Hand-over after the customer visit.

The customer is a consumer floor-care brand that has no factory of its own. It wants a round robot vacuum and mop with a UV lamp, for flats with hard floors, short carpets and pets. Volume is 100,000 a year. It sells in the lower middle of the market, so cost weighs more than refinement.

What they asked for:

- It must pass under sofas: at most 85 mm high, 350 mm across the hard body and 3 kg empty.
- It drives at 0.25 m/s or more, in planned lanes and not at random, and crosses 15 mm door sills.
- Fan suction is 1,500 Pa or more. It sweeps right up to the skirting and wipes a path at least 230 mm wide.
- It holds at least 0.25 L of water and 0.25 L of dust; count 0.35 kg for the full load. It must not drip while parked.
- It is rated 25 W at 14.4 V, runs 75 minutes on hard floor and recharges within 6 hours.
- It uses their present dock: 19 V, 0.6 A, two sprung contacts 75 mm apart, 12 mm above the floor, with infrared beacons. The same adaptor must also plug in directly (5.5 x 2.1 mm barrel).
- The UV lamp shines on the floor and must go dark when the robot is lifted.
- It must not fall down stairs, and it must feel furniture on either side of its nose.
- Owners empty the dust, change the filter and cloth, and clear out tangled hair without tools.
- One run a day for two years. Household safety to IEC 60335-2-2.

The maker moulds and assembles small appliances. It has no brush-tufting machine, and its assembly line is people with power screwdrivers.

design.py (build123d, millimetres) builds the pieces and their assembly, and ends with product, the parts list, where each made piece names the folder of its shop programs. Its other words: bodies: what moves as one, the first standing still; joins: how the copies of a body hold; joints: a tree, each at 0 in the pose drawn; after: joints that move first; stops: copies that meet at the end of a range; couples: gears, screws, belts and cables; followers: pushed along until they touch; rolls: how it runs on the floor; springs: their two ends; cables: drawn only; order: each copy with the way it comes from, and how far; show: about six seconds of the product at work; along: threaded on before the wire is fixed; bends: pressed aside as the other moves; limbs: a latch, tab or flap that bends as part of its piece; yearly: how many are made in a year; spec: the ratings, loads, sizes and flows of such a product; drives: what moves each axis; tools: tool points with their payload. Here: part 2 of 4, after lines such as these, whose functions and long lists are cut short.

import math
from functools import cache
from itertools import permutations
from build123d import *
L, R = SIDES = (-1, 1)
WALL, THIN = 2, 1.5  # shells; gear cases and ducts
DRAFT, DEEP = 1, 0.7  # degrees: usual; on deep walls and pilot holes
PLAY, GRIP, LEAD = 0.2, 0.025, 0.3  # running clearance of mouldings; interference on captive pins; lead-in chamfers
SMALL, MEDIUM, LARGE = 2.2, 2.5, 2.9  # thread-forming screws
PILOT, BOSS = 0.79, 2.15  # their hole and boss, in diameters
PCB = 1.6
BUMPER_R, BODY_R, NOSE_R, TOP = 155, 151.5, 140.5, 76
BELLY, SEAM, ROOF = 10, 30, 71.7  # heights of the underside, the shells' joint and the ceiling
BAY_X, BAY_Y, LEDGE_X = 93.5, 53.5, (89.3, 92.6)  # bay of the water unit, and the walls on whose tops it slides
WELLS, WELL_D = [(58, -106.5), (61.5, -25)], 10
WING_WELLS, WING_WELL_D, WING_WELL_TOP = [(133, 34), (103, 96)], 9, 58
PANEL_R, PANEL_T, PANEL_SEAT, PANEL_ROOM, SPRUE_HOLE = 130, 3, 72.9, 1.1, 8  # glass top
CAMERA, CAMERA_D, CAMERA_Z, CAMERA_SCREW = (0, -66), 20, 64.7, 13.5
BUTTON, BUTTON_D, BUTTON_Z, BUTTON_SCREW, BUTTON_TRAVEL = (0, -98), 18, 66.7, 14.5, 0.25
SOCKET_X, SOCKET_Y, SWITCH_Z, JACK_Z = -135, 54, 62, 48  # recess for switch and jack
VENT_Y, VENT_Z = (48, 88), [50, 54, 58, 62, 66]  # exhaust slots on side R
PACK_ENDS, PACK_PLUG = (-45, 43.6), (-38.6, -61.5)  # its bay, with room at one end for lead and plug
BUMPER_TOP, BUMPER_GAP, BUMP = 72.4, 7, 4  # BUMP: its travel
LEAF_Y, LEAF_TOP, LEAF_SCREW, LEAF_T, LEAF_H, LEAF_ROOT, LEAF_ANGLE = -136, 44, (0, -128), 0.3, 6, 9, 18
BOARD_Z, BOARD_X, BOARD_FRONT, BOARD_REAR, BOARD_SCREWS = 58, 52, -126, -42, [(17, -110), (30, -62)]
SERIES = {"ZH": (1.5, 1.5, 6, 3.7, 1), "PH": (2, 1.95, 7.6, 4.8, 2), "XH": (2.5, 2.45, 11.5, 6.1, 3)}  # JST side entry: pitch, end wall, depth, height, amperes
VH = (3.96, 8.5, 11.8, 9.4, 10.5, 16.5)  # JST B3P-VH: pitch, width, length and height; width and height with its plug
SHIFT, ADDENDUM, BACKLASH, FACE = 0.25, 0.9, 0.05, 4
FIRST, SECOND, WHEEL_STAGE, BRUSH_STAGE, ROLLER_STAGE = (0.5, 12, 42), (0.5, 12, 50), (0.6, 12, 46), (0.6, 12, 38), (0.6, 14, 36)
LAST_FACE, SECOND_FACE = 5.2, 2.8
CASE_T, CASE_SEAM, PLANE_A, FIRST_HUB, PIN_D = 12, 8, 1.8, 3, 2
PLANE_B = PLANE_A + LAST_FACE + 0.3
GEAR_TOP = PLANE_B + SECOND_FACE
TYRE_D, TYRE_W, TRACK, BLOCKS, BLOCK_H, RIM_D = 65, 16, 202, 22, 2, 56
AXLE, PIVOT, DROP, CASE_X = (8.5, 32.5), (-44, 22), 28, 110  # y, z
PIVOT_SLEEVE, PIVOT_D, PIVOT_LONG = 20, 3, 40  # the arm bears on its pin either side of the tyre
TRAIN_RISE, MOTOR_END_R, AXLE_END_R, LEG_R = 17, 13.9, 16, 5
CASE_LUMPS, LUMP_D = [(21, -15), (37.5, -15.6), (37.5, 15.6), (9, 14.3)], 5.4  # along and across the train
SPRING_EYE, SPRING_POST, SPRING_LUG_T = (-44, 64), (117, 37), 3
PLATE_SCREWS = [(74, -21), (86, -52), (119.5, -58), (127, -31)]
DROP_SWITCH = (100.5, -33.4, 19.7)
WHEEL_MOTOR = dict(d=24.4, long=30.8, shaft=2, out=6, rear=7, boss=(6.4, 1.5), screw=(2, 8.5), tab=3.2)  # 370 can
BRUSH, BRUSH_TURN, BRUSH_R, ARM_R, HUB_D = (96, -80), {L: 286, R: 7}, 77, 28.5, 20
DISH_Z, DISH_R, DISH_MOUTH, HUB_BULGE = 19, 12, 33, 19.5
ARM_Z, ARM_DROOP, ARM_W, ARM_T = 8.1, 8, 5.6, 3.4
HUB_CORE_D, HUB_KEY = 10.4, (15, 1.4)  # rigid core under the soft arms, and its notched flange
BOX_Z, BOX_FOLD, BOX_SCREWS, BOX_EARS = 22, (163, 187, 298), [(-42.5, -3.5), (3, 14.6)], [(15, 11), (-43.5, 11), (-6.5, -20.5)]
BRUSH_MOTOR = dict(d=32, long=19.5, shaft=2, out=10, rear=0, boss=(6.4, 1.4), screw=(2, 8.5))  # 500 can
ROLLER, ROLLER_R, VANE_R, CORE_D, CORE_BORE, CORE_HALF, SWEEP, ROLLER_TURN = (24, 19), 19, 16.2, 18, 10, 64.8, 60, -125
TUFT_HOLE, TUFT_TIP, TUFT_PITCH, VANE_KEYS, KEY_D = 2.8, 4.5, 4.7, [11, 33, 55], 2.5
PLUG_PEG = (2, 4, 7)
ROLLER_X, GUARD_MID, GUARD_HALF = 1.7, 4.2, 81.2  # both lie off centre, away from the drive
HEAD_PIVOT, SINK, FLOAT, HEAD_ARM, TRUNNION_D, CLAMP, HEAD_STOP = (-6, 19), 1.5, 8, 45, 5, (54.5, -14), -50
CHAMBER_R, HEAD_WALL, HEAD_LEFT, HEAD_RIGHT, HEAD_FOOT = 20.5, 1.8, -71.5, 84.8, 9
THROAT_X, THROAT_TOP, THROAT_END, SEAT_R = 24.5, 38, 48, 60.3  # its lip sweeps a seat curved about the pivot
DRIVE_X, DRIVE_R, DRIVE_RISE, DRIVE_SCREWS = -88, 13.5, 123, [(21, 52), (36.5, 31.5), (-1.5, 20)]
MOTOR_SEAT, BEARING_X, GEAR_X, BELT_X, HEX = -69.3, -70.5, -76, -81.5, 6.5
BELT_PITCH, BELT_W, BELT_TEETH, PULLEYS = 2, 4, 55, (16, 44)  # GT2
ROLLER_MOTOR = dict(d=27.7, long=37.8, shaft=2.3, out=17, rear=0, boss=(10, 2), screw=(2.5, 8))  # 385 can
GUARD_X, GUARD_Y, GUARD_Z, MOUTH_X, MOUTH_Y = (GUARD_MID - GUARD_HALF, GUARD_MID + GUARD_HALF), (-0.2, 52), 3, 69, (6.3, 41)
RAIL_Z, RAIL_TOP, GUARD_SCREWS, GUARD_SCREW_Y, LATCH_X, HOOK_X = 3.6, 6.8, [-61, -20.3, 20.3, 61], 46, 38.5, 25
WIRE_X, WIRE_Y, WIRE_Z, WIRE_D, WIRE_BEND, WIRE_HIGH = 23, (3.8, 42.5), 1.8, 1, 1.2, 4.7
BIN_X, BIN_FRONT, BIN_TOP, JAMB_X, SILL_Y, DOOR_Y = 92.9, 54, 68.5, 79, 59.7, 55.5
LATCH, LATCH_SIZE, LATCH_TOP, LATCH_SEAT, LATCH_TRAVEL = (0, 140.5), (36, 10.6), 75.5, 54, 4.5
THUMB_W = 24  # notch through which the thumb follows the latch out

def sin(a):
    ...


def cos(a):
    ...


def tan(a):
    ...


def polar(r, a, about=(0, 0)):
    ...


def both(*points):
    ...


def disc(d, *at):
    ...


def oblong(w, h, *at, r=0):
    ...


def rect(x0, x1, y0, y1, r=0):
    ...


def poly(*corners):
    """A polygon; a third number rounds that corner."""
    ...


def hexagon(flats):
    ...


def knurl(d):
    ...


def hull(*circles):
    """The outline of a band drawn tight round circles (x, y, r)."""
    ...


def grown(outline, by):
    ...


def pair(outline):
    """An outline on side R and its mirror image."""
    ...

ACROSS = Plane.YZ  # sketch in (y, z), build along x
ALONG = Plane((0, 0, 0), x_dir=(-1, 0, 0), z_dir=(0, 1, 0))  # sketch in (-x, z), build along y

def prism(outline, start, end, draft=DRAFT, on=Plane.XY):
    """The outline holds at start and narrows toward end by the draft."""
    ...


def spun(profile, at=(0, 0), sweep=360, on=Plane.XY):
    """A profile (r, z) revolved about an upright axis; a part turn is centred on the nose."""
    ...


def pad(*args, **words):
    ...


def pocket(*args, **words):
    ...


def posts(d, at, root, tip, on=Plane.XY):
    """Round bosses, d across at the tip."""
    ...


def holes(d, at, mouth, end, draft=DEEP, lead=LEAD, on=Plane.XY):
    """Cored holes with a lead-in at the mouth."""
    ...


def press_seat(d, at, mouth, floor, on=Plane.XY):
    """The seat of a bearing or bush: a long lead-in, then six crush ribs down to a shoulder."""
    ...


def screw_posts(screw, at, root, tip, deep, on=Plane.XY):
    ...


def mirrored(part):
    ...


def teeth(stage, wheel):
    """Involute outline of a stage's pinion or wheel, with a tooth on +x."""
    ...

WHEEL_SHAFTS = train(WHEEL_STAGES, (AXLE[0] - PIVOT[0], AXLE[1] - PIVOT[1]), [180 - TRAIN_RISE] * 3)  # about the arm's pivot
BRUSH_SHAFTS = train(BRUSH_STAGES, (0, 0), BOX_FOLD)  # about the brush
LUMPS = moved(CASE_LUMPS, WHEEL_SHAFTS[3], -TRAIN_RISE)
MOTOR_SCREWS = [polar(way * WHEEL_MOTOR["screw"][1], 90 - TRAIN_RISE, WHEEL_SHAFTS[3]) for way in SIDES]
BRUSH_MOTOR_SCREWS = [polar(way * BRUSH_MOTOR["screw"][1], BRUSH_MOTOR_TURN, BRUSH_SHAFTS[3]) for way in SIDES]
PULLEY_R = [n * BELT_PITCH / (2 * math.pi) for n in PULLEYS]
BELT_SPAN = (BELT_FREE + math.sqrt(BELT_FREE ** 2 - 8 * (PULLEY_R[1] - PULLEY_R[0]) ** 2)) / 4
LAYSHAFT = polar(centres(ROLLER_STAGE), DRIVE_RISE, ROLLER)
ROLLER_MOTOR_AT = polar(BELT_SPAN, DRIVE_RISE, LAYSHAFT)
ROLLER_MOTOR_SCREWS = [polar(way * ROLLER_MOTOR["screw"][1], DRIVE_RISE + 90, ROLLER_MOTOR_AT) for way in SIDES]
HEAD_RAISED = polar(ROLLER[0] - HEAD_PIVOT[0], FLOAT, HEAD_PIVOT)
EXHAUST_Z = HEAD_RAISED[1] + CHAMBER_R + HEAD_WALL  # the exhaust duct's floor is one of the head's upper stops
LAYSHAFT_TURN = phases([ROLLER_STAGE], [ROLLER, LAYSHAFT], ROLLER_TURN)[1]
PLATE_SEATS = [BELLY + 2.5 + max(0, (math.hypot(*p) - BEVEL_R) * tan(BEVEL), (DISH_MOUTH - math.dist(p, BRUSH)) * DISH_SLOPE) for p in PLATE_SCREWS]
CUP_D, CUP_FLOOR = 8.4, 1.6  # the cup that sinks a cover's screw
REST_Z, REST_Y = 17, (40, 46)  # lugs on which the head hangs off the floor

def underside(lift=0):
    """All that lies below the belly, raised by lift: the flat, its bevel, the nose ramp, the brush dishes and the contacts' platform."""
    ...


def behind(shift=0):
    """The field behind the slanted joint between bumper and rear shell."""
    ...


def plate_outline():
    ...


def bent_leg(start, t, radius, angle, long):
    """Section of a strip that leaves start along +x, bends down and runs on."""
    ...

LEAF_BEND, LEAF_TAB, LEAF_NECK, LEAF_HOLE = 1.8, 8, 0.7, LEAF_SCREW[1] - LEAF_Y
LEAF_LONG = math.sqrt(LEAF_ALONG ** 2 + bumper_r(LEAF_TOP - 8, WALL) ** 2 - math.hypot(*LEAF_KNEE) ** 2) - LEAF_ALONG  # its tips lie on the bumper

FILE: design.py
def make_leaf():
    t, top, end = LEAF_T, -LEAF_T - LEAF_BEND - LEAF_NECK, LEAF_HOLE + LEAF_TAB / 2
    with BuildPart() as leaf:
        pad(rect(-LEAF_ROOT, LEAF_ROOT, 0, t) + pair(bent_leg((LEAF_ROOT, 0), t, LEAF_BEND, LEAF_ANGLE, LEAF_LONG)), top - LEAF_H, top, 0)
        tab = poly((0, top), (0, 0, LEAF_BEND + t), (end, 0), (end, -t), (t, -t, LEAF_BEND), (t, top))
        pad(tab, -LEAF_TAB / 2, LEAF_TAB / 2, 0, ACROSS)
        pocket(disc(MEDIUM + 0.3, (0, LEAF_HOLE)), 0, -t, 0)
    return leaf.part


def make_light_barrier():
    with BuildPart() as barrier:
        pad(oblong(13, 6), 0, -10.5, 0)
        pocket(oblong(5, 6), -10.5, -3, 0)
    return barrier.part


# ---------------------------------------------------------------- top shell
def skirt_r(z, inset=0):
    return BODY_R - inset - (z - SEAM) * tan(DEEP)


SOCKET_WALL = Plane((SOCKET_X - (TOP - THIN) * tan(DEEP), 0, 0), x_dir=(0, 1, 0), z_dir=(cos(DEEP), 0, -sin(DEEP)))  # leans with the draft


def socket_recess():
    return prism(rect(SOCKET_Y - 8.5, SOCKET_Y + 8.5, JACK_Z - 8, SWITCH_Z + 9, 2), 0, -25, -2, SOCKET_WALL)


def socket_holes():
    return prism(oblong(8.5, 13.5, (SOCKET_Y, SWITCH_Z)) + disc(8.1, (SOCKET_Y, JACK_Z)), 0, WALL + 1, 0, SOCKET_WALL)


def vent_slots():
    return oblong(VENT_Y[1] - VENT_Y[0], 2.4, *[(sum(VENT_Y) / 2, z) for z in VENT_Z], r=1.1)


def make_top_shell(drilled=True):
    step, ceiling = PANEL_SEAT, TOP - WALL
    with BuildPart() as shell:
        add(spun([(0, TOP), (skirt_r(TOP), TOP, 3), (BODY_R, SEAM), (BODY_R - WALL, SEAM),
                  (skirt_r(ceiling, WALL), ceiling, 1), (PANEL_R + 4.8, ceiling), (PANEL_R + 2.5, ROOF), (0, ROOF)]))
        inside = disc(2 * BODY_R - 2.6)
        pad((inside - disc(2 * NOSE_R - 2 * WALL)) & (behind(-3) - behind(3.4)), ceiling + 0.5, SEAM, DEEP)  # ends of the rear skirt
        pad(pair(rect(BAY_X - 1, BAY_X + 2.3, BIN_FRONT, 125)) & inside, ceiling, SEAM, DEEP)
        pad(rect(-160, SOCKET_X + WALL, SOCKET_Y - 10.9, SOCKET_Y + 10.9) & inside, TOP - THIN, JACK_Z - 10.3, DEEP)
        pocket(oblong(330, 330) - behind() - disc(2 * PANEL_R + 10), SEAM - 1, BUMPER_TOP + 0.4, DEEP)
        pad(disc(2 * NOSE_R) - disc(2 * NOSE_R - 2 * WALL) - behind(1.5), ceiling + 0.5, 66)  # apron behind the bumper
        pocket(rect(-BAY_X - 0.3, BAY_X + 0.3, BIN_FRONT - 2, 160), SEAM - 1, ROOF, DEEP)
        add([socket_recess(), socket_holes()], mode=Mode.SUBTRACT)
        pocket(vent_slots(), 112, 160, 0, ACROSS)
        pocket(disc(2 * (PANEL_R + PANEL_ROOM)), step, TOP, -DRAFT)
        pad(pair(rect(THUMB_W / 2 + 2, THUMB_W / 2 + 3.4, LATCH[1], BODY_R - 2.2)), ROOF, ceiling + 0.5, -DRAFT)  # rails that keep the latch down on its way out
        pocket(oblong(LATCH_SIZE[0] + 0.6, LATCH_SIZE[1] + 0.6, (LATCH[0], LATCH[1] - 0.25), r=2.3), ROOF, TOP, -DRAFT)
        pocket(rect(-THUMB_W / 2, THUMB_W / 2, LATCH[1], 160), ROOF, TOP + 1, -DRAFT)
        for w, h in ((6, 1.2), (1.2, 6)):  # the head's upper stop
            pad(oblong(w, h, (HEAD_STOP, HEAD_RAISED[0])), EXHAUST_Z, ROOF, -0.5)
        # posts for the eight screws; the long ones are cored from under the panel
        screw_posts(LARGE, both(*WELLS), ROOF, SEAM, 9)
        holes(4.2, both(*WELLS), step, SEAM + 11)
        screw_posts(LARGE, both(*WING_WELLS), ceiling, WING_WELL_TOP, 15)
        pocket(disc(BUTTON_D + 0.4, BUTTON) + disc(CAMERA_D - 4, CAMERA), ROOF, step, -DRAFT)
        if drilled:
            pocket(disc(SPRUE_HOLE), ROOF, step, 0)  # where the sprue stood, under the glass
        screw_posts(SMALL, both((CAMERA_SCREW, CAMERA[1])), ROOF, CAMERA_Z, 6.9)
        screw_posts(SMALL, both((BUTTON_SCREW, BUTTON[1])), ROOF, BUTTON_Z, 5.5)
    return shell.part


def make_top_panel():
    with BuildPart() as panel:
        add(spun([(0, 0), (PANEL_R, 0), (PANEL_R, PANEL_T, 0.6), (0, PANEL_T)]))
        pocket(disc(BUTTON_D + 2 * PANEL_ROOM, BUTTON) + disc(CAMERA_D + 2 * PANEL_ROOM, CAMERA), 0, PANEL_T, 0)
    return panel.part


def make_camera_window():
    with BuildPart() as window:
        pad(disc(CAMERA_D), 0, TOP - PANEL_SEAT)
        chamfer(window.edges().group_by(Axis.Z)[-1], LEAD)
    return window.part


def make_camera():
    with BuildPart() as camera:
        pad(oblong(2 * CAMERA_SCREW + 7, 24, r=2) - disc(2.4, *both((CAMERA_SCREW, 0))), -1.2, 0, 0)
        pad(oblong(12, 12, r=1), 0, 3.5, 0)
        pad(disc(10), 3.5, 8, 0)
        holes(5, [(0, 0)], 8, 7.4, lead=0.5)
    return camera.part


TACT_H, BUTTON_FREE = 3.5, 0.3  # the button lies on its switch with this much lift to spare


def make_button():
    flange = ROOF - BUTTON_FREE
    with BuildPart() as button:
        add(spun([(0, TOP + 0.2), (BUTTON_D / 2 - 0.1, TOP + 0.2, 0.6), (BUTTON_D / 2, flange), (BUTTON_D / 2 + 1.5, flange), (BUTTON_D / 2 + 1.5, flange - 1.2),
                  (BUTTON_D / 2 - 1.5, flange - 1.2), (BUTTON_D / 2 - 1.6, TOP - 1.4), (1.5, TOP - 1.4), (1.4, BUTTON_Z + 4.3), (0, BUTTON_Z + 4.3)]))
    return button.part


def make_button_board():
    with BuildPart() as board:
        pad(oblong(2 * BUTTON_SCREW + 7, 20, r=2) - disc(2.4, *both((BUTTON_SCREW, 0))), 0, PCB, 0)
    return board.part


def make_tact_case():
    with BuildPart() as case:
        pad(oblong(6, 6), 0, TACT_H, 0)
        pocket(disc(3.6), TACT_H, 2 - BUTTON_TRAVEL, 0)
    return case.part


def make_tact_plunger():
    with BuildPart() as plunger:
        pad(disc(3.5), 2, 4.3, 0)
    return plunger.part


def make_power_switch():
    with BuildPart() as switch:  # snaps into a 13.5 x 8.5 cut-out
        pad(oblong(15, 10.5, r=0.8), 0, 1.5, 0)
        pad(oblong(13.4, 8.4), 0, -10.5, 0)
        pad(pair(poly((6.5, -WALL), (7.2, -WALL), (7.2, -WALL - 0.4), (6.5, -7))), -1.8, 1.8, 0, ALONG)
        pocket(oblong(11.2, 6.8), 1.5, -4, 0)
        pocket(disc(1.3, (0, 0.75)), -3.85, 3.85, 0, ALONG)
        pad(oblong(0.8, 2.8, (0, 0), (5, 0)), -10.5, -16.5, 0)
    return switch.part


ROCKER_TILT = 11


def make_rocker():
    with BuildPart() as rocker:
        pad(disc(10.9) & poly((0, 1.05), (5.5, 2.1), (5.5, -2), (-5.5, -2), (-5.5, 2.1)), -3.25, 3.25, 0, ALONG)
        pad(disc(1.2), -3.8, 3.8, 0, ALONG)
    return rocker.part


def make_jack():
    with BuildPart() as jack:  # for a 5.5 x 2.1 barrel plug
        add(spun([(0, -13), (3.25, -13), (3.25, -8), (4, -8), (4, 0), (5, 0), (5, 2), (2.85, 2), (2.85, -7), (1, -7), (1, 0.5), (0, 0.5)]))
    return jack.part


def make_jack_nut():
    with BuildPart() as nut:
        pad(hexagon(10) - disc(8), 0, 2, 0)
    return nut.part


def main_board_outline():
    return poly(*[(side * x, y, 2) for side in SIDES for x, y in [(BOARD_X, BOARD_REAR), (BOARD_X, BOARD_FRONT + 9), (BOARD_X - 7, BOARD_FRONT)][::-side]])


PACK_PINS = [(PACK_PLUG[0] - 0.55, PACK_PLUG[1] + k * VH[0]) for k in (-1, 0, 1)]


def make_main_board():
    with BuildPart() as board:
        pad(main_board_outline() - disc(2.7, *both(*BOARD_SCREWS)) - disc(1.7, *PACK_PINS), 0, PCB, 0)
    return board.part


def make_connector(series, ways):
    """JST side-entry socket with its keyed plug; the mouth looks along +x."""
    pitch, end, deep, high, _ = SERIES[series]
    half = pitch * (ways - 1) / 2 + end
    with BuildPart() as connector:
        pad(rect(-deep, 0, -half, half), 0, high, 0)
        pad(rect(0, 2, 0.25 - half, half - 0.25), 0.3, high - 0.3, 0)
        pocket(rect(-4, 0, end + 0.2 - half, half - end - 0.2), high, high - 0.6, 0)
    return connector.part


def make_pack_connector():
    _, wide, long, high, locked, mated = VH
    with BuildPart() as connector:
        pad(oblong(wide, long), 0, high, 0)
        pad(oblong(locked, long), high, mated, 0)
        pocket(pair(rect(wide / 2, locked, -long, long) - rect(0, locked, -3, 3)), high, mated, 0)
    return connector.part


# ---------------------------------------------------------------- standard parts and motors
def make_screw(d, long, tapping=True):
    """Cross-recessed pan head: thread-forming, or ISO 7045."""
    r, head, high = d / 2, d * (0.95 if tapping else 1), d * (0.83 if tapping else 0.82)
    tip = [(0.2 * r, -long), (r, 0.8 * d - long)] if tapping else [(0.76 * r, -long), (r, 0.12 * d - long)]
    with BuildPart() as screw:
        add(spun([(0, -long), *tip, (r, 0), (head, 0), (head, high, 0.45 * high), (0, high)]))
        for w, h in ((1.1 * d, 0.28 * d), (0.28 * d, 1.1 * d)):
            pocket(oblong(w, h), high, 0.4 * high, 8)
    return screw.part


def make_pin(d, long, knurled=None):
    with BuildPart() as pin:
        pad(disc(d), 0, long, 0)
        chamfer(pin.edges().filter_by(GeomType.CIRCLE), d / 10)
        if knurled:
            pad(knurl(d), *knurled, 0)
    return pin.part


def make_ring(outside, bore, high):
    """A washer, a bush or a bearing's ring."""
    with BuildPart() as ring:
        pad(disc(outside) - disc(bore), 0, high, 0)
    return ring.part


def make_coil(outside, wire, long):
    return make_ring(outside, outside - 2 * wire, long)


TERMINAL, TERMINAL_AT, REAR_BOSS = (0.4, 2), 0.3, 1.2  # a motor's two blades, and their place in diameters


def make_motor(d, long, shaft, out, rear, boss, screw, tab=2):
    cap = long / 7
    with BuildPart() as motor:
        add(spun([(0, boss[1]), (boss[0] / 2, boss[1]), (boss[0] / 2, 0), (d / 2, 0, 0.9), (d / 2, cap - long), (d / 2 - 0.4, cap - long), (d / 2 - 0.4, -long),
                  (3.2, -long), (3.2, -long - REAR_BOSS), (0, -long - REAR_BOSS)]))
        pad(oblong(*TERMINAL, *both((TERMINAL_AT * d, 0))), -long, -long - tab, 0)
        pocket(disc(shaft + 0.04), boss[1], -long - REAR_BOSS, 0)
        pocket(disc(screw[0], *both((screw[1], 0))), 0, -3.5, 0)
    return motor.part


def make_motor_shaft(d, long, shaft, out, rear, **_):
    with BuildPart() as rotor:
        pad(disc(shaft), -long - max(rear, 1), out, 0)
        chamfer(rotor.edges().filter_by(GeomType.CIRCLE), 0.2)
        pad(knurl(shaft), out - 3.5, out - 0.5, 0)
    return rotor.part


# ---------------------------------------------------------------- gears of wheels and side brushes
def web(stage, hub, z0, z1):
    """Cores a gear wheel from one face, between hub and rim."""
    pocket(disc(stage[0] * stage[2] - 5) - disc(hub), z0, z1, 2)


def make_pinion():
    with BuildPart() as pinion:
        pad(teeth(FIRST, 0), 0, FACE, 0)
        holes(WHEEL_MOTOR["shaft"] - 0.05, [(0, 0)], 0, FACE, 0, 0.2)
    return pinion.part


def make_first_gear():
    with BuildPart() as gear:
        pad(teeth(FIRST, 1), PLANE_A, PLANE_A + FACE, 0)
        pad(teeth(SECOND, 0), PLANE_A + FACE, GEAR_TOP, 0)
        web(FIRST, 5.4, PLANE_A, PLANE_A + 2.2)
        pocket(disc(7), PLANE_A, FIRST_HUB, 0)  # room for the boss of its pin
        holes(PIN_D + PLAY, [(0, 0)], FIRST_HUB, GEAR_TOP, 0, 0.2)
    return gear.part


def make_second_gear():
    with BuildPart() as gear:
        pad(teeth(SECOND, 1), PLANE_B, GEAR_TOP, 0)
        pad(teeth(WHEEL_STAGE, 0), PLANE_A, PLANE_B, 0)
        holes(PIN_D + PLAY, [(0, 0)], GEAR_TOP, PLANE_A, 0, 0.2)
    return gear.part


BEARING, BEARING_RACE, BEARING_Z = (8, 16, 5), 10.6, -4.5  # 688
AXLE_END, AXLE_FLATS, JOURNAL_D = -13, 6, 7


def make_axle_gear():
    with BuildPart() as gear:
        pad(teeth(WHEEL_STAGE, 1), PLANE_A, PLANE_A + LAST_FACE, 0)
        web(WHEEL_STAGE, 8, PLANE_A + LAST_FACE, PLANE_A + 2.4)
        posts(JOURNAL_D - 0.1, [(0, 0)], PLANE_A + LAST_FACE, CASE_T)
        pad(disc(BEARING_RACE - 0.2), PLANE_A, BEARING_Z + BEARING[2], 0)
        pad(disc(BEARING[0] + 0.08), BEARING_Z + BEARING[2], BEARING_Z, 0)
        pad(disc(BEARING[0] - 0.1) & oblong(10, AXLE_FLATS), BEARING_Z, AXLE_END, DEEP)
        holes(4, [(0, 0)], CASE_T, AXLE_END + 10.5)
        holes(PILOT * LARGE, [(0, 0)], AXLE_END, AXLE_END + 9)
    return gear.part


# ---------------------------------------------------------------- wheel module
SLEEVE, PIN_LONG, PIN_FLOOR, LONG_PIN = 14, 12, 0.5, 14
LONG_PIN_FLOOR = PIN_FLOOR + PIN_LONG - LONG_PIN


def case_outline(inset=0):
    body = hull((*WHEEL_SHAFTS[3], MOTOR_END_R - inset), (*WHEEL_SHAFTS[0], AXLE_END_R - inset))
    leg = hull((0, 0, LEG_R - inset), (*polar(24, DROP), LEG_R - inset), (0, 22, LEG_R - inset))  # its heel lands flat on the lower stop
    return body + leg - disc(LUMP_D, *LUMPS) - disc(7.8) if inset else body + leg + disc(LUMP_D, *LUMPS)


def make_inner_case_r():
    axle, second, first, motor = WHEEL_SHAFTS
    eye = (SPRING_EYE[0] - PIVOT[0], SPRING_EYE[1] - PIVOT[1])
    with BuildPart() as case:
        pad(case_outline(), CASE_SEAM, 0)
        pad(hull((*eye, 3.2), (eye[0] + 0.7, eye[1] - 11, 5.5)), CASE_SEAM, CASE_SEAM - SPRING_LUG_T)  # lug for the spring
        pocket(disc(2.4, eye), CASE_SEAM, CASE_SEAM - SPRING_LUG_T)
        pocket(case_outline(THIN), CASE_SEAM, THIN)
        pad(disc(2 * MOTOR_END_R - 0.4, motor) - disc(WHEEL_MOTOR["d"] + 0.2, motor) - disc(TYRE_D + 8, axle), 0, -SLEEVE, DEEP)
        pad(disc(BEARING[1] + 3.6, axle), 0, BEARING_Z)
        press_seat(BEARING[1], axle, BEARING_Z, BEARING_Z + BEARING[2])
        pocket(disc(BEARING[1] - 2.5, axle) + disc(WHEEL_MOTOR["boss"][0] + 0.1, motor) + disc(2.3, *MOTOR_SCREWS), THIN, 0, 0)
        posts(4.4, [second], 0, LONG_PIN_FLOOR - 1)
        for shaft, hub, floor in ((first, FIRST_HUB, PIN_FLOOR), (second, PLANE_A, LONG_PIN_FLOOR)):
            posts(4.4, [shaft], THIN, hub - 0.1)
            holes(PIN_D - GRIP, [shaft], hub - 0.1, floor, 0, 0.1)
        holes(PILOT * SMALL, LUMPS, CASE_SEAM, 1.2)
        posts(PIVOT_D + 3.4, [(0, 0)], 0, -PIVOT_SLEEVE)
        holes(PIVOT_D + PLAY, [(0, 0)], -PIVOT_SLEEVE, CASE_SEAM, -0.5)
    return case.part


def make_outer_case_r():
    axle, second, first, _ = WHEEL_SHAFTS
    with BuildPart() as case:
        pad(case_outline(), CASE_SEAM, CASE_T)
        pocket(case_outline(THIN), CASE_SEAM, CASE_T - THIN)
        posts(JOURNAL_D + 3.2, [axle], CASE_T, CASE_T + THIN)
        posts(4.6, [first, second], CASE_T, CASE_T + THIN)
        posts(4.4, [first, second], CASE_T - THIN, GEAR_TOP + 0.1)
        holes(JOURNAL_D + PLAY, [axle], CASE_T - THIN, CASE_T + 0.3, 0)
        holes(PIN_D + 0.05, [first, second], GEAR_TOP + 0.1, PIN_FLOOR + PIN_LONG + LEAD, 0, 0.2)
        holes(SMALL + 0.3, LUMPS, CASE_SEAM, CASE_T)
        holes(PIVOT_D + PLAY, [(0, 0)], CASE_T, CASE_SEAM, 0)
    return case.part


def make_inner_case_l():
    return mirrored(make_inner_case_r())


def make_outer_case_l():
    return mirrored(make_outer_case_r())


HUB_Z = TRACK / 2 - CASE_X  # the tyre's middle, from the case


def make_hub():
    r, half, floor = RIM_D / 2, TYRE_W / 2, AXLE_END - HUB_Z
    with BuildPart() as hub:
        add(spun([(0, -half), (19.5, -half), (19.5, 0.4 - half), (20.5, 0.4 - half), (20.5, -half), (r - 0.15, -half), (r, -1.2), (r + 0.5, -0.6), (r + 0.5, 0.6), (r, 1.2),
                  (r - 0.15, half - 0.5), (r - 1.7, half - 0.5), (r - 1.95, WALL - half), (0, WALL - half)]))
        posts(BEARING_RACE, [(0, 0)], WALL - half, BEARING_Z - HUB_Z)
        pad(Sketch([(Rot(0, 0, 30 + 60 * k) * rect(4.8, r - 1.2, -0.7, 0.7)).face() for k in range(6)]), WALL - half, 1)  # spokes
        pocket(disc(BEARING[0] + 0.05) & oblong(10, AXLE_FLATS + 0.15), BEARING_Z - HUB_Z, floor, DEEP)
        pocket(disc(6.2), -half, floor - THIN)
        pocket(disc(LARGE + 0.3), floor - THIN, floor)
    return hub.part


def make_tyre():
    r, half, root = RIM_D / 2, TYRE_W / 2, TYRE_D / 2 - BLOCK_H
    with BuildPart() as tyre:
        for way in SIDES:  # two rows of blocks, half a pitch apart
            pitch = 360 / BLOCKS
            corners = [polar(radius, pitch * (k + at + (way + 1) / 4) - 90) for k in range(BLOCKS) for radius, at in ((root, -0.28), (TYRE_D / 2 + 0.06, -0.22), (TYRE_D / 2 + 0.06, 0.22), (root, 0.28))]
            pad(poly(*corners), 0, way * half, DEEP)
        add(spun([(0, -half), (r - 0.15, -half), (r, -1.2), (r + 0.5, -0.6), (r + 0.5, 0.6), (r, 1.2), (r - 0.15, half - 0.5), (r - 0.15, half), (0, half)]), mode=Mode.SUBTRACT)
    return tyre.part


EARS_X, HEEL_Y = ((CASE_X - PIVOT_SLEEVE - 3.8, CASE_X - PIVOT_SLEEVE), (CASE_X + CASE_T + PLAY, CASE_X + CASE_T + 4.2)), (-35, -28)
SWITCH_PIN = (DROP_SWITCH[1] + 3.25, DROP_SWITCH[2])  # through one of the switch's mounting holes


def make_wheel_plate_r():
    foot, (x, y, z) = BELLY - 1, DROP_SWITCH
    with BuildPart() as plate:
        add(prism(plate_outline() & disc(2 * NOSE_R - 0.6), foot, SEAM, 0) & underside(WALL))
        for place, seat in zip(PLATE_SCREWS, PLATE_SEATS):
            pad(disc(CUP_D, place) & grown(plate_outline(), -0.05), foot, seat + CUP_FLOOR)
        # ears of the pivot, lower stop and cradle of the drop switch
        for x0, x1 in EARS_X:
            pad(rect(x0, x1, PIVOT[0] - 4.2, PIVOT[0] + 4.2), foot, PIVOT[1] + 4, DEEP)
        pocket(disc(PIVOT_D - 0.05, PIVOT), EARS_X[0][0] - 1, EARS_X[1][1] + 1, 0, ACROSS)
        pad(oblong(2.4, HEEL_Y[1] - HEEL_Y[0], *[(CASE_X + at, sum(HEEL_Y) / 2) for at in (1.4, CASE_T - 1.4)]), foot, PIVOT[1] - LEG_R)
        pad(oblong(9.4, 16, (x, y), r=1), foot, z + 2.4, DEEP)
        pocket(oblong(6.05, 13.05, (x, y)), z + 2.4, z - 1.5, DEEP)
        pocket(disc(2 - 0.05, SWITCH_PIN), x - 5, x + 5, 0, ACROSS)
        pocket(rect(x - 6, x + 6, PIVOT[0], y - 5), PIVOT[1] - 4, z + 3, -DEEP)  # room for the arm's sleeve
        pocket(oblong(3, 11.6, (x, y)), z - 1.5, BELLY + WALL)
        pocket(rect(x - 5.5, x, y - 1.3, y + 1.3), z + 2.4, BELLY + WALL + 1)  # way for its wires
        add(underside(), mode=Mode.SUBTRACT)
        for place, seat in zip(PLATE_SCREWS, PLATE_SEATS):
            pocket(disc(6, place), foot, seat)
            pocket(disc(MEDIUM + 0.3, place), seat, seat + CUP_FLOOR)
    return plate.part


def make_wheel_plate_l():
    return mirrored(make_wheel_plate_r())


SWITCH_HINGE, SWITCH_LIFT = (-5.4, 5.3), 12.5


def make_switch_case():
    with BuildPart() as case:  # microswitch 13 x 6
        pad(rect(-6.4, 6.4, -1.5, 5) - disc(2.05, *both((3.25, 0))), -2.9, 2.9, 0)
        pocket(disc(1.3, SWITCH_HINGE), -1.7, 1.7, 0)
        pad(oblong(0.5, 3.5, (-5.08, -3.25), (0, -3.25), (5.08, -3.25)), -0.6, 0.6, 0)
    return case.part


def make_switch_lever():
    with BuildPart() as lever:
        pad(Pos(*SWITCH_HINGE) * Rot(0, 0, SWITCH_LIFT) * (disc(1.2) + rect(0, 10.8, -0.15, 0.15)), -1.6, 1.6, 0)
    return lever.part


ENCODER_Z, ENCODER_D = -WHEEL_MOTOR["long"] - REAR_BOSS, 20  # it lies on the motor's rear boss, soldered to the blades that pass through it
TAB_SLOT, TAB_SLOTS = (0.7, 2.4), both((TERMINAL_AT * WHEEL_MOTOR["d"], 0))
ENCODER_LEAD, LEAD_SLEEVE = (WHEEL_SHAFTS[3][0] - 7.5, WHEEL_SHAFTS[3][1]), (4, 2.6, 4.6)  # strain relief


def make_encoder_board():
    with BuildPart() as board:
        pad(disc(ENCODER_D) - disc(3) - oblong(*TAB_SLOT, *TAB_SLOTS, r=0.34), 0, 1, 0)
    return board.part


# ---------------------------------------------------------------- side brushes
BRUSH_SQUARE, BRUSH_END, FELT_T, BOX_PIN_FLOOR = 5.4, 8.6, 1, -0.8
FELT = (15, 8.2, FELT_T)
SNAP_Z, SNAP, FINGER = 17, 0.3, (4, 3)  # barbs that hold a side brush: height, reach into the shaft; their fingers: outer face from the axis, width


def barbs(z, by=0):
    """Section of a side brush's two barbs or, with some play, of the grooves they click into."""
    tip = BRUSH_SQUARE / 2 - SNAP - by
    return pair(poly((tip, z - 0.2), (tip + 0.6, z - 0.8), (tip + 0.6, z + 0.8), (tip, z + 0.2)))


def box_outline(inset=0):
    shell = hull(*[(*at, r - inset) for at, r in zip(BRUSH_SHAFTS, (13.8, 14.8, 12.8, 12.6))])
    return shell - disc(LUMP_D, *BOX_SCREWS) if inset else shell + disc(LUMP_D, *BOX_SCREWS)


def make_brush_box_r():
    _, second, first, _ = BRUSH_SHAFTS
    with BuildPart() as box:
        pad(box_outline(), CASE_T - THIN, 0)
        pocket(box_outline(THIN), CASE_T - THIN, THIN)
        posts(11.5, [(0, 0)], 0, DISH_Z - BOX_Z)
        posts(4, [first, second], 0, BOX_PIN_FLOOR - 0.5)
        posts(11, [(0, 0)], THIN, PLANE_A - 0.1)
        holes(8 + PLAY, [(0, 0)], PLANE_A - 0.1, DISH_Z - BOX_Z, 0)
        for shaft, hub in ((first, FIRST_HUB), (second, PLANE_A)):
            posts(4.4, [shaft], THIN, hub - 0.1)
            holes(PIN_D - GRIP, [shaft], hub - 0.1, BOX_PIN_FLOOR, 0, 0.2)
        holes(PILOT * SMALL, BOX_SCREWS, CASE_T - THIN, THIN)
    return box.part


def make_brush_lid_r():
    out, second, first, motor = BRUSH_SHAFTS
    ears = [hull((*ear, 3.2), (*min(BRUSH_SHAFTS, key=lambda p: math.dist(p, ear)), 7)) for ear in BOX_EARS]
    with BuildPart() as lid:
        pad(box_outline() + ears, CASE_T - THIN, CASE_T)
        posts(4.4, [first, second, out], CASE_T - THIN, GEAR_TOP + 0.1)
        holes(PIN_D + 0.05, [first, second], GEAR_TOP + 0.1, BOX_PIN_FLOOR + PIN_LONG + LEAD, 0, 0.1)
        holes(PIN_D + PLAY, [out], GEAR_TOP + 0.1, BOX_PIN_FLOOR + PIN_LONG + LEAD, 0, 0.1)
        pocket(disc(BRUSH_MOTOR["boss"][0] + 0.1, motor) + disc(2.3, *BRUSH_MOTOR_SCREWS) + disc(SMALL + 0.3, *BOX_SCREWS) + disc(MEDIUM + 0.3, *BOX_EARS), CASE_T - THIN, CASE_T, 0)
    return lid.part


def make_brush_box_l():
    return mirrored(make_brush_box_r())


def make_brush_lid_l():
    return mirrored(make_brush_lid_r())


def make_brush_gear():
    shoulder, end = DISH_Z - FELT_T - BOX_Z, BRUSH_END - BOX_Z
    with BuildPart() as gear:
        pad(teeth(BRUSH_STAGE, 1), PLANE_A, PLANE_A + FACE, 0)
        web(BRUSH_STAGE, 6.5, PLANE_A + FACE, PLANE_A + 2)
        pad(disc(8), PLANE_A, shoulder, DEEP)
        pad(oblong(BRUSH_SQUARE, BRUSH_SQUARE, r=0.6), shoulder, end, DEEP)
        holes(PIN_D - 0.05, [(0, 0)], PLANE_A + FACE, BOX_PIN_FLOOR, 0, 0.2)
        holes(1.8, [(0, 0)], end, end + 10)  # cored
        for turn in (0, 90):  # grooves on all four sides, so that the brush snaps on any way round
            add(Rot(0, 0, turn) * prism(barbs(SNAP_Z - BOX_Z, 0.1), -4, 4, 0, ALONG), mode=Mode.SUBTRACT)
    return gear.part


TUFT_ROOT, TUFT_SECTION, TUFT_BENT = 19, (4.2, 1.6), 3.5  # the floor bends each tuft up by this much
ARM_PLACES = [Rot(0, 0, 120 * k) * Pos(0, 0, ARM_Z) * Rot(0, ARM_DROOP, 0) for k in range(3)]


def brush_core_blank():
    (d, t), seat = HUB_KEY, BRUSH_END - 2
    return prism(disc(HUB_CORE_D), seat + t, DISH_Z - FELT_T, DEEP) + prism(disc(d) - disc(3, *[polar(d / 2, 60 * k + 30) for k in range(6)]), seat + t, seat)


def make_brush_core():
    with BuildPart() as core:
        add(brush_core_blank())
        pocket(oblong(BRUSH_SQUARE + 0.15, BRUSH_SQUARE + 0.15, r=0.6), DISH_Z - FELT_T, BRUSH_END, DEEP)
        out, half = FINGER[0], FINGER[1] / 2
        pocket(pair(rect(2, 6, -half - 0.9, half + 0.9) - rect(0, out, -half, half)), DISH_Z - FELT_T, BRUSH_END + 1.2, 0)  # frees two sprung fingers
        pad(barbs(SNAP_Z), 0.2 - half, half - 0.2, 0, ALONG)
    return core.part


def make_brush_hub():
    r, top = HUB_D / 2, DISH_Z - FELT_T
    widest = ARM_Z - r * tan(ARM_DROOP)
    with BuildPart() as hub:
        add(spun([(0, 4.6), (r - 3, 4.9), (r - 0.4, 5.9), (r, widest), (r - 0.2, top), (0, top)]))
        section = poly(*[(side * y, z) for side in SIDES for y, z in [(ARM_W / 2 - 0.3, -ARM_T / 2), (ARM_W / 2, 0), (ARM_W / 2 - 0.3, ARM_T / 2)][::side]])
        add([place * prism(section, 7.5, ARM_R, 0, ACROSS) for place in ARM_PLACES])
        tab = Rot(0, 0, 60) * poly((7, -4.6), (14.6, -2.2, 1), (14.6, 2.2, 1), (7, 4.6))  # finger tab
        pad(tab, widest - 0.3, widest + 1.2, 3)
        pad(tab, widest - 0.3, 5.3, 20)
        pocket(disc(HUB_D - 3.8), top, BRUSH_END + 0.6)  # cored from above
        add(brush_core_blank(), mode=Mode.SUBTRACT)
        add([place * prism(oblong(*TUFT_SECTION), TUFT_ROOT, ARM_R + 1, 0, ACROSS) for place in ARM_PLACES], mode=Mode.SUBTRACT)
    return hub.part


def make_tuft():
    start = ARM_R + 2
    with BuildPart() as tuft:
        pad(oblong(*TUFT_SECTION), TUFT_ROOT, start, 0, ACROSS)
        for count, z in ((7, -0.4), (6, 0.4)):  # two layers of fanned filaments
            for k in range(count):
                across = k - (count - 1) / 2
                root, tip = Vector(start - 1, 0.58 * across, z), Vector(BRUSH_R - 0.3 - abs(across) / 4, 1.7 * across, z * 1.4 + TUFT_BENT)
                add(Solid.make_cylinder(0.27, (tip - root).length, Plane(root, z_dir=tip - root)))
    return tuft.part


# ---------------------------------------------------------------- cleaning head
CATCH_Y, CATCH_Z, LATCH_W, BARB, LATCH_BARB = 51.2, 12, 18, 0.6, 0.7
CAP_X, CAP_T, PLATE_FOOT = ROLLER_X + CORE_HALF + 2.2 + FELT_T, 7, MOTOR_SEAT + 1
OVER_GUARD, FACING_GUARD = Pos(GUARD_MID, 0), Pos(-GUARD_MID, 0)  # the guard's middle, in a plan and in a sketch on ALONG


def arch(r, foot):
    """Section of the roller's chamber, down to foot."""
    y, z = ROLLER
    flare = (z - foot) * tan(DRAFT)
    return (disc(2 * r, ROLLER) & rect(y - 30, y + 30, z, z + 30)) + poly((y - r, z), (y - r - flare, foot), (y + r + flare, foot), (y + r, z))

def drive_outline(inset=0):
    band = hull((*ROLLER_MOTOR_AT, 12.8 - inset), (*LAYSHAFT, 17.3 - inset), *[(*at, 4.6 - inset) for at in DRIVE_SCREWS])
    return band + disc(2 * (DRIVE_R - inset), ROLLER)


def throat(inset=0):
    return FACING_GUARD * poly((-THROAT_X + inset, ROLLER[1] + inset), (THROAT_X - inset, ROLLER[1] + inset), (THROAT_X - inset - 0.4, THROAT_TOP - inset, 4 - inset), (-THROAT_X + inset + 0.4, THROAT_TOP - inset, 4 - inset))


def throat_core():
    return prism(throat(1.6), THROAT_END, ROLLER[0] + 5, DRAFT, ALONG)


def catch_windows():
    return prism(OVER_GUARD * pair(rect(LATCH_X - LATCH_W / 2 - 0.4, LATCH_X + LATCH_W / 2 + 0.4, ROLLER[0] + CHAMBER_R + HEAD_WALL + 0.1, 56)), CATCH_Z, ROLLER[1] + 4, -DEEP)


def make_head():
    (y, z), outer, inner = ROLLER, CHAMBER_R + HEAD_WALL, HEAD_LEFT + WALL
    front = y - outer
    with BuildPart() as head:
        add(prism(disc(2 * outer, ROLLER), HEAD_LEFT, HEAD_RIGHT + 1, 0, ACROSS) & prism(rect(HEAD_LEFT - 1, HEAD_RIGHT, -10, 60), z, 45))
        add(prism(rect(HEAD_LEFT - 1, HEAD_RIGHT, front, y + outer), z, HEAD_FOOT) & prism(rect(HEAD_LEFT, 90, -10, 60), 0, z, 0))
        add(prism(drive_outline(), HEAD_LEFT, HEAD_LEFT + 4, 0, ACROSS) & prism(rect(-90, PLATE_FOOT, -30, 60), 0, 70, DEEP))
        add(prism(throat(), y + 8, THROAT_END + 1, 0, ALONG) & prism(rect(-40, 40, y, THROAT_END), z, 45))
        # pivot arms with their trunnions
        arm = disc(TRUNNION_D + 2, HEAD_PIVOT) + rect(HEAD_PIVOT[0], front + 1, z - 3, z + 3)
        for side in SIDES:
            plan = rect(side * (HEAD_ARM - 1.5), side * (HEAD_ARM + 1.5), -25, 10)
            add(prism(arm, side * (HEAD_ARM - 2), side * (HEAD_ARM + 2), 0, ACROSS) & (prism(plan, z, 30) + prism(plan, z, 10)))
            pad(disc(TRUNNION_D, HEAD_PIVOT), side * HEAD_ARM, side * (HEAD_ARM + 6.6), 0, ACROSS)
        # bars on which the guard's hooks and latches catch
        pad(OVER_GUARD * pair(rect(HOOK_X - 6.5, HOOK_X + 6.5, GUARD_Y[0] - 2.2, front + 1) - rect(HOOK_X - 4.5, HOOK_X + 4.5, GUARD_Y[0] - 0.15, front + 2)), z, z - 2.5)
        frame = OVER_GUARD * pair(rect(LATCH_X - LATCH_W / 2 - 2.3, LATCH_X + LATCH_W / 2 + 2.3, y + CHAMBER_R, CATCH_Y + 1.6))
        pad(frame, z, z + 3)
        pad(frame & rect(-90, 90, y + outer + 0.3, 60), z, HEAD_FOOT)
        add(catch_windows(), mode=Mode.SUBTRACT)
        pocket(OVER_GUARD * pair(rect(LATCH_X - LATCH_W / 2 - 0.4, LATCH_X + LATCH_W / 2 + 0.4, y + outer, CATCH_Y)), CATCH_Z, HEAD_FOOT, -DRAFT)
        pad(rect(HEAD_RIGHT - 1, HEAD_RIGHT + 3.8, *REST_Y), z, REST_Z)
        pad(rect(*REST_Y, REST_Z, z), HEAD_LEFT, GUARD_X[0] - 3.5, DEEP, ACROSS)
        # chamber and throat
        add(prism(arch(CHAMBER_R, 4), inner - 1, HEAD_RIGHT, 0, ACROSS) & prism(rect(inner - 0.3, HEAD_RIGHT - HEAD_WALL + 0.3, -10, 60), 4, 45), mode=Mode.SUBTRACT)
        pocket(rect(inner - 0.1, HEAD_RIGHT - HEAD_WALL + 0.1, y + 10, y + outer + 0.2), HEAD_FOOT - 1, z, 0)
        add(throat_core(), mode=Mode.SUBTRACT)
        # drive end: motor seat, bearing seat, layshaft boss and the cover's posts
        pocket(disc(ROLLER_MOTOR["d"] + 0.7, ROLLER_MOTOR_AT), MOTOR_SEAT, MOTOR_SEAT + 2, 0, ACROSS)
        pocket(disc(ROLLER_MOTOR["boss"][0] + 0.1, ROLLER_MOTOR_AT) + disc(2.8, *ROLLER_MOTOR_SCREWS), HEAD_LEFT, MOTOR_SEAT, 0, ACROSS)
        posts(BEARING[1] + 3.4, [ROLLER], HEAD_LEFT, BEARING_X - BEARING[2], ACROSS)
        press_seat(BEARING[1], ROLLER, BEARING_X - BEARING[2], BEARING_X, ACROSS)
        pocket(disc(BEARING[1] - 2.5, ROLLER), BEARING_X, inner + 1, 0, ACROSS)
        posts(6.4, [LAYSHAFT], HEAD_LEFT, GEAR_X + 0.4, ACROSS)
        holes(3 - 0.05, [LAYSHAFT], GEAR_X + 0.4, HEAD_LEFT + 0.5, 0, on=ACROSS)
        screw_posts(SMALL, DRIVE_SCREWS, HEAD_LEFT, DRIVE_X + 4, 12, ACROSS)
    return head.part


def make_drive_cover():
    with BuildPart() as cover:
        pad(drive_outline(), HEAD_LEFT, DRIVE_X, DEEP, ACROSS)
        pocket(drive_outline(THIN), HEAD_LEFT, DRIVE_X + THIN, DEEP, ACROSS)
        pad(disc(2 * PULLEY_R[0] + 7.2, ROLLER_MOTOR_AT), DRIVE_X, DRIVE_X - 1, 10, ACROSS)  # blister over the motor's pulley and shaft
        pocket(disc(2 * PULLEY_R[0] + 4.2, ROLLER_MOTOR_AT), DRIVE_X + THIN, DRIVE_X + THIN - 1, 10, ACROSS)
        posts(7.4, DRIVE_SCREWS, DRIVE_X + 1, DRIVE_X + 4, ACROSS)
        pocket(disc(4.8, *DRIVE_SCREWS), DRIVE_X, DRIVE_X + 2.4, DRAFT, ACROSS)
        pocket(disc(SMALL + 0.3, *DRIVE_SCREWS), DRIVE_X + 2.4, DRIVE_X + 4, DRAFT, ACROSS)
        posts(6.4, [LAYSHAFT], DRIVE_X + 1, DRIVE_X + THIN + 0.4, ACROSS)
        holes(3.05, [LAYSHAFT], DRIVE_X + THIN + 0.4, DRIVE_X + 0.5, 0, on=ACROSS)
        posts(3, [polar(3.4, DRIVE_RISE + 180, ROLLER)], DRIVE_X + 1, GEAR_X - FACE - 0.4, ACROSS)  # keeps the drive gear and its bearing in
    return cover.part


def make_drive_gear():
    shoulder = BEARING_X - BEARING[2] - GEAR_X
    with BuildPart() as gear:
        pad(teeth(ROLLER_STAGE, 1), 0, -FACE, 0)
        web(ROLLER_STAGE, 7.6, -FACE, -2)
        pad(disc(BEARING_RACE - 0.2), 0, shoulder, 0)
        pad(disc(BEARING[0] + 0.08), shoulder, shoulder + BEARING[2], 0)
        pad(hexagon(HEX), shoulder + BEARING[2], shoulder + BEARING[2] + 7, DEEP)
        holes(3.6, [(0, 0)], -FACE, shoulder + BEARING[2] + 5.5)
    return gear.part


def pulley(count):
    """GT2 grooves, one on +x."""
    outside = count * BELT_PITCH / (2 * math.pi) - 0.254
    return disc(2 * outside) - disc(1.36, *[polar(outside - 0.12, 360 * k / count) for k in range(count)])


def make_lay_gear():
    flange, end = BELT_X - GEAR_X + 0.3, BELT_X - BELT_W - GEAR_X - 0.4
    with BuildPart() as gear:
        pad(teeth(ROLLER_STAGE, 0), 0.2, flange + 0.9, 0)
        pad(disc(2 * PULLEY_R[1] + 2.2), flange + 0.9, flange, 0)
        pad(pulley(PULLEYS[1]), flange, end, 0)
        pocket(disc(2 * PULLEY_R[1] - 5.4) - disc(6.4), end, flange - 0.9, 2)
        holes(3 + PLAY, [(0, 0)], end, 0.2, 0)
    return gear.part


def make_motor_pulley():
    with BuildPart() as wheel:
        pad(pulley(PULLEYS[0]), 0.1, -BELT_W - 0.1, 0)
        pad(disc(2 * PULLEY_R[0] + 2.2), -BELT_W - 0.1, -BELT_W - 0.9, 0)
        holes(ROLLER_MOTOR["shaft"] - 0.05, [(0, 0)], 0.1, -BELT_W - 0.9, 0, 0.2)
    return wheel.part


BELT_LEAN = math.degrees(math.asin((PULLEY_R[1] - PULLEY_R[0]) / BELT_SPAN))
BELT_RUN = BELT_SPAN * cos(BELT_LEAN)
BELT_START = DRIVE_RISE - 90 + BELT_LEAN  # where the belt leaves both pulleys on the rear side
PULLEY_TURN = BELT_START + math.degrees((math.radians(LAYSHAFT_TURN - BELT_START) * PULLEY_R[1] - BELT_RUN) / PULLEY_R[0])


def make_belt():
    band = lambda by: hull((*ROLLER_MOTOR_AT, PULLEY_R[0] + by), (*LAYSHAFT, PULLEY_R[1] + by))
    first = math.radians(LAYSHAFT_TURN - BELT_START) * PULLEY_R[1] % BELT_PITCH
    inside = [polar(first + BELT_PITCH * k, BELT_START + 90, polar(PULLEY_R[1] - 0.4, BELT_START, LAYSHAFT)) for k in range(int(BELT_RUN / BELT_PITCH))]
    back = DRIVE_RISE + 90 - BELT_LEAN
    first = math.radians(back - LAYSHAFT_TURN) * PULLEY_R[1] % BELT_PITCH
    inside += [polar(first + BELT_PITCH * k, back - 90, polar(PULLEY_R[1] - 0.4, back, LAYSHAFT)) for k in range(int(BELT_RUN / BELT_PITCH))]
    with BuildPart() as belt:  # teeth drawn on the free runs only
        pad(band(0.38) - band(-0.25) + disc(1.1, *inside), BELT_X, BELT_X - BELT_W, 0, ACROSS)
    return belt.part


def twist(z):
    return SWEEP * abs(z) / CORE_HALF


def radial(z, turn):
    return Plane((0, 0, z), z_dir=(*polar(1, turn), 0))


# Places on the core, each along it and round it; the tufts leave a way for the guard's wires
TUFT_ROW = [(WIRE_X - 3) * k / 4 for k in range(-4, 5)] + [way * (WIRE_X + 3 + TUFT_PITCH * k) for way, count in ((L, 9), (R, 8)) for k in range(count)]
ROLLER_TUFTS = [(z, 120 * k + twist(z)) for k in range(3) for z in sorted(x + GUARD_MID - ROLLER_X for x in TUFT_ROW)]
VANE_TURNS = [SWEEP / 2 + 60 + 120 * k for k in range(3)]
KEYS = [(way * z, twist(z) - SWEEP / 2) for way in SIDES for z in VANE_KEYS]
CORE_HOLES = [(TUFT_HOLE, *place) for place in ROLLER_TUFTS] + [(KEY_D, z, turn + vane) for vane in VANE_TURNS for z, turn in KEYS]
PEG_HOLES = [polar(PLUG_PEG[2], 90 + 120 * k) for k in range(3)]


def make_roller_core():
    d, long, _ = PLUG_PEG
    with BuildPart() as core:
        pad(disc(CORE_D) - disc(CORE_BORE), -CORE_HALF, CORE_HALF, 0)
        add([Solid.make_cylinder(hole / 2, CORE_D / 2, radial(z, turn).offset(3)) for hole, z, turn in CORE_HOLES], mode=Mode.SUBTRACT)
        floor = long + 1 - CORE_HALF
        add([spun([(0, -CORE_HALF), (d / 2, -CORE_HALF), (d / 2, floor), (0, floor + d / 2 / tan(59))], place) for place in PEG_HOLES], mode=Mode.SUBTRACT)
    return core.part


def vee(section):
    """A strip that winds back from the roller's middle to both ends."""
    half = Solid.extrude_linear_with_rotation(section.face(), (0, 0, 0), (0, 0, CORE_HALF), SWEEP)
    return [half, half.mirror(Plane.XY)]


def vane_keys():
    return [Solid.make_cylinder(KEY_D / 2, (CORE_D - CORE_BORE) / 2 + 0.2, radial(*key).offset(CORE_BORE / 2 + 0.2)) for key in KEYS]


def make_vane():
    """Moulded on to the core, and keyed through its wall."""
    root = CORE_D / 2 + 0.6
    foot = (disc(CORE_D + 2.4) - disc(CORE_D - 2)) & rect(0, 20, -2.2, 2.2)
    with BuildPart() as vane:
        add(vee(Rot(0, 0, -SWEEP / 2) * (foot + poly((root, -0.9), (VANE_R, -0.5), (VANE_R, 0.5), (root, 0.9)))))
        add(Rot(0, 0, 180) * prism(disc(CORE_D), -CORE_HALF - 1, CORE_HALF + 1, 0), mode=Mode.SUBTRACT)
        add(vane_keys())
    return vane.part


def make_roller_tuft():
    """Folded round a wire staple and punched into its hole."""
    root, tip = CORE_BORE / 2 + 0.6, ROLLER_R - 0.15
    with BuildPart() as tuft:  # its filaments as one body
        add(spun([(0, root), (TUFT_HOLE / 2, root), (TUFT_HOLE / 2, CORE_D / 2), (TUFT_TIP / 2, tip), (0, tip)]))
    return tuft.part


def roller_plug():
    pad(disc(CORE_D), 0, 2.2)
    pad(disc(CORE_BORE - 0.05), 0, -9, 0.5)


def make_drive_plug():
    neck = ROLLER_X - CORE_HALF - BEARING_X - 1.8
    with BuildPart() as plug:
        roller_plug()
        pad(disc(12), 2.2, neck)
        pad(disc(PLUG_PEG[0] - 0.05, *[(x, -y) for x, y in PEG_HOLES]), 0, -PLUG_PEG[1])
        pocket(hexagon(HEX + 0.25), neck, neck - 5.8, DEEP)
        pocket(disc(CORE_BORE - 4), -9, neck - 7.4)
    return plug.part


def make_idle_plug():
    with BuildPart() as plug:
        roller_plug()
        pad(disc(7.8), 2.2, 2.2 + FELT_T - 0.1)
        holes(3 - GRIP, [(0, 0)], 2.2 + FELT_T - 0.1, -6.5, 0)
    return plug.part


def make_bearing_cap():
    outline = (disc(2 * (CHAMBER_R - PLAY), ROLLER) & rect(0, 50, GUARD_Z + WALL, 50)) - rect(MOUTH_Y[1] - 3.4, 50, 0, 9.6)  # clears the scraper
    with BuildPart() as cap:
        pad(outline, CAP_X, CAP_X + CAP_T, DEEP, ACROSS)
        pocket(grown(outline, -1.7) - disc(9.8, ROLLER), CAP_X + CAP_T, CAP_X + 1.8, DRAFT, ACROSS)
        press_seat(6, ROLLER, CAP_X + CAP_T, CAP_X + 1, ACROSS)
        pocket(disc(4, ROLLER), CAP_X + 1, CAP_X, 0, ACROSS)
    return cap.part


LATCH_REAR, LATCH_CROWN, LATCH_FOOT = CATCH_Y - PLAY, 20, 0.85
LUG_TOP, LUG_T, LUG_LEAD = 11.5, 1.8, 0.7  # the guard's lugs
FRONT_LUGS, FRONT_LUG_W = (14, 36), 8  # ahead of the head's wall, either side of each hook
CORNER_LUGS, CORNER_LUG_W = (HEAD_LEFT + 4 - GUARD_MID, HEAD_RIGHT - 4 - GUARD_MID), 3  # behind it, beyond the roller's ends


def latch_gap():
    return poly((48, RAIL_Z), (LATCH_REAR - LATCH_FOOT, RAIL_Z), (LATCH_REAR - 1.45, LATCH_CROWN - 1.3, 0.6), (48.18, LATCH_CROWN - 1.3, 0.6))


def latch_section():
    """A U-shaped spring that stands on the guard's rear rail."""
    return poly((46.7, RAIL_Z), (46.9, LATCH_CROWN, 1.6), (LATCH_REAR - 0.18, LATCH_CROWN, 1.6), (LATCH_REAR, 5), (49, 5), (49, RAIL_Z)) - latch_gap()


def scraper_beads(by=0):
    return oblong(28 + 2 * by, 1.1 + 2 * by, *[(x, MOUTH_Y[1] + 1.75) for x in (-41, 0, 41)])


def guard_openings():
    """The mouth, and the notches in which the latches stand."""
    return prism(rect(-MOUTH_X, MOUTH_X, *MOUTH_Y) + pair(rect(LATCH_X - 12, LATCH_X + 12, 47.9, GUARD_Y[1] + 3)), GUARD_Z, HEAD_FOOT)


def make_guard():
    (x0, x1), (y0, y1), rear, cap = (-GUARD_HALF, GUARD_HALF), GUARD_Y, LATCH_REAR, CAP_X - GUARD_MID
    with BuildPart() as guard:
        pad(rect(x0, x1, y0, y1, 1.2), HEAD_FOOT, GUARD_Z, 2)
        pocket(rect(-MOUTH_X, MOUTH_X, y0 - 1, y1 + 1), GUARD_Z, RAIL_Z, 0)  # the ends stand proud as skids
        pocket(poly((MOUTH_Y[1], GUARD_Z), (y1 + 1, GUARD_Z), (y1 + 1, RAIL_Z)), x0 - 1, x1 + 1, 0, ACROSS)
        inside = rect(x0 + 1.7, x1 - 2.5, y0 + 3, y1 - 1.6)
        pocket(inside, HEAD_FOOT, RAIL_TOP)
        pocket(rect(x0 + 1.75, x1 - 2.55, y0 + 3.05, MOUTH_Y[1] - 1), RAIL_TOP, RAIL_Z + 1.8)
        pocket(rect(x0 + 1.8, -MOUTH_X - 1, y0 + 3.1, MOUTH_Y[1] + 1) + rect(cap - 0.5, x1 - 2.6, y0 + 3.1, MOUTH_Y[1] - 1.1), RAIL_TOP, GUARD_Z + WALL)
        pocket(rect(x0 - 1, x0 + 3, ROLLER[0] - 10.5, ROLLER[0] + 10.5), HEAD_FOOT, GUARD_Z + WALL)  # room for the drive cover
        pad(rect(cap + CAP_T + PLAY, cap + CAP_T + 1.8, 10, 38), GUARD_Z + WALL, 12)  # keeps the bearing cap in
        add(guard_openings(), mode=Mode.SUBTRACT)
        # latches with finger tabs
        for x in (-LATCH_X, LATCH_X):
            add(prism(latch_section(), x - 10, x + 10, 0, ACROSS) & prism(oblong(LATCH_W, 20, (x, 50)), RAIL_Z, LATCH_CROWN + 2, DEEP))
            pad(poly((x - 6.7, rear - 0.6), (x + 6.7, rear - 0.6), (x + 6, y1 + 0.7, 1), (x - 6, y1 + 0.7, 1)), 5, 7)
            for side in SIDES:
                pad(poly((rear - 0.5, 5), (rear + 0.03, 5), (rear + 0.12, CATCH_Z), (CATCH_Y + LATCH_BARB, CATCH_Z), (CATCH_Y + LATCH_BARB, CATCH_Z + 0.5), (rear - 0.5, CATCH_Z + 3.5)), x + side * 7, x + side * 8.7, 0, ACROSS)
        z, tip = ROLLER[1], y0 - 0.15 - BARB  # front hooks
        hook = poly((y0, HEAD_FOOT), (y0 - 0.12, z), (tip, z), (tip, z + 0.5), (y0 + 0.4, z + 3), (y0 + 1.1, z + 3), (y0 + 1.3, HEAD_FOOT))
        add(prism(hook, -MOUTH_X, MOUTH_X, 0, ACROSS) & prism(oblong(8, 10, *both((HOOK_X, y0))), HEAD_FOOT, z + 4, DEEP))
        # lugs either side of the head's front wall keep a knock from shifting hooks and barbs off their bars
        inner = ROLLER[0] - CHAMBER_R
        for face, way, wide, places in ((inner - HEAD_WALL, -1, FRONT_LUG_W, [side * x for side in SIDES for x in FRONT_LUGS]), (inner, 1, CORNER_LUG_W, CORNER_LUGS)):
            lug = poly((face, HEAD_FOOT), (face + way * 0.03, LUG_TOP - 1.3), (face + way * LUG_LEAD, LUG_TOP), (face + way * (LUG_T - 0.05), LUG_TOP), (face + way * LUG_T, HEAD_FOOT))
            add(prism(lug, x0, x1, 0, ACROSS) & prism(oblong(wide, 10, *[(x, face) for x in places]), HEAD_FOOT, LUG_TOP))
        pad(oblong(CORNER_LUG_W, LUG_T + 1.5, *[(x, inner + (LUG_T - 1.5) / 2) for x in CORNER_LUGS]), HEAD_FOOT, GUARD_Z + WALL, -DRAFT)
        screws = [(x, GUARD_SCREW_Y) for x in GUARD_SCREWS]
        pocket(disc(4.6, *screws), GUARD_Z, RAIL_TOP - 1.4)
        pocket(disc(SMALL + 0.3, *screws), RAIL_TOP - 1.4, RAIL_TOP)
        pocket(scraper_beads(0.05), RAIL_TOP, RAIL_TOP - 0.9)
        pad(oblong(3.4, 4.4, *both((WIRE_X, WIRE_Y[0] - 0.4)), r=0.5), RAIL_Z, GUARD_Z, 5)  # lugs round the wires' front ends
        posts(3.4, both((WIRE_X, WIRE_Y[0])), RAIL_Z + 1, HEAD_FOOT - PLAY)
        pocket(disc(WIRE_D + 0.1, *both(*[(WIRE_X, y) for y in WIRE_Y])), GUARD_Z, HEAD_FOOT, 0)
    return guard.part


def make_guard_wire():
    span, high = WIRE_Y[1] - WIRE_Y[0], WIRE_HIGH
    with BuildPart() as wire:
        with BuildLine() as path:
            FilletPolyline((0, 0, high), (0, 0, 0), (0, span, 0), (0, span, high), radius=WIRE_BEND)
        with BuildSketch(Plane.XY.offset(high)):
            Circle(WIRE_D / 2)
        sweep(path=path.line)
    return wire.part


SCRAPER_FOOT = RAIL_TOP + 1


def make_scraper():
    y = MOUTH_Y[1]
    with BuildPart() as scraper:
        pad(poly((y + 2.3, RAIL_TOP), (y + 2.3, SCRAPER_FOOT), (y - 1, SCRAPER_FOOT), (y - 3.6, 0.8), (y - 2.6, 0.8), (y - 0.2, RAIL_TOP)), 0.3 - MOUTH_X, MOUTH_X - 0.3, 0, ACROSS)
        pad(scraper_beads(), RAIL_TOP, RAIL_TOP - 0.8, 0)
        pocket(oblong(WIRE_D + 0.5, 6, *both((WIRE_X, y - 3))), 0, WIRE_Z + 1, 0)
    return scraper.part
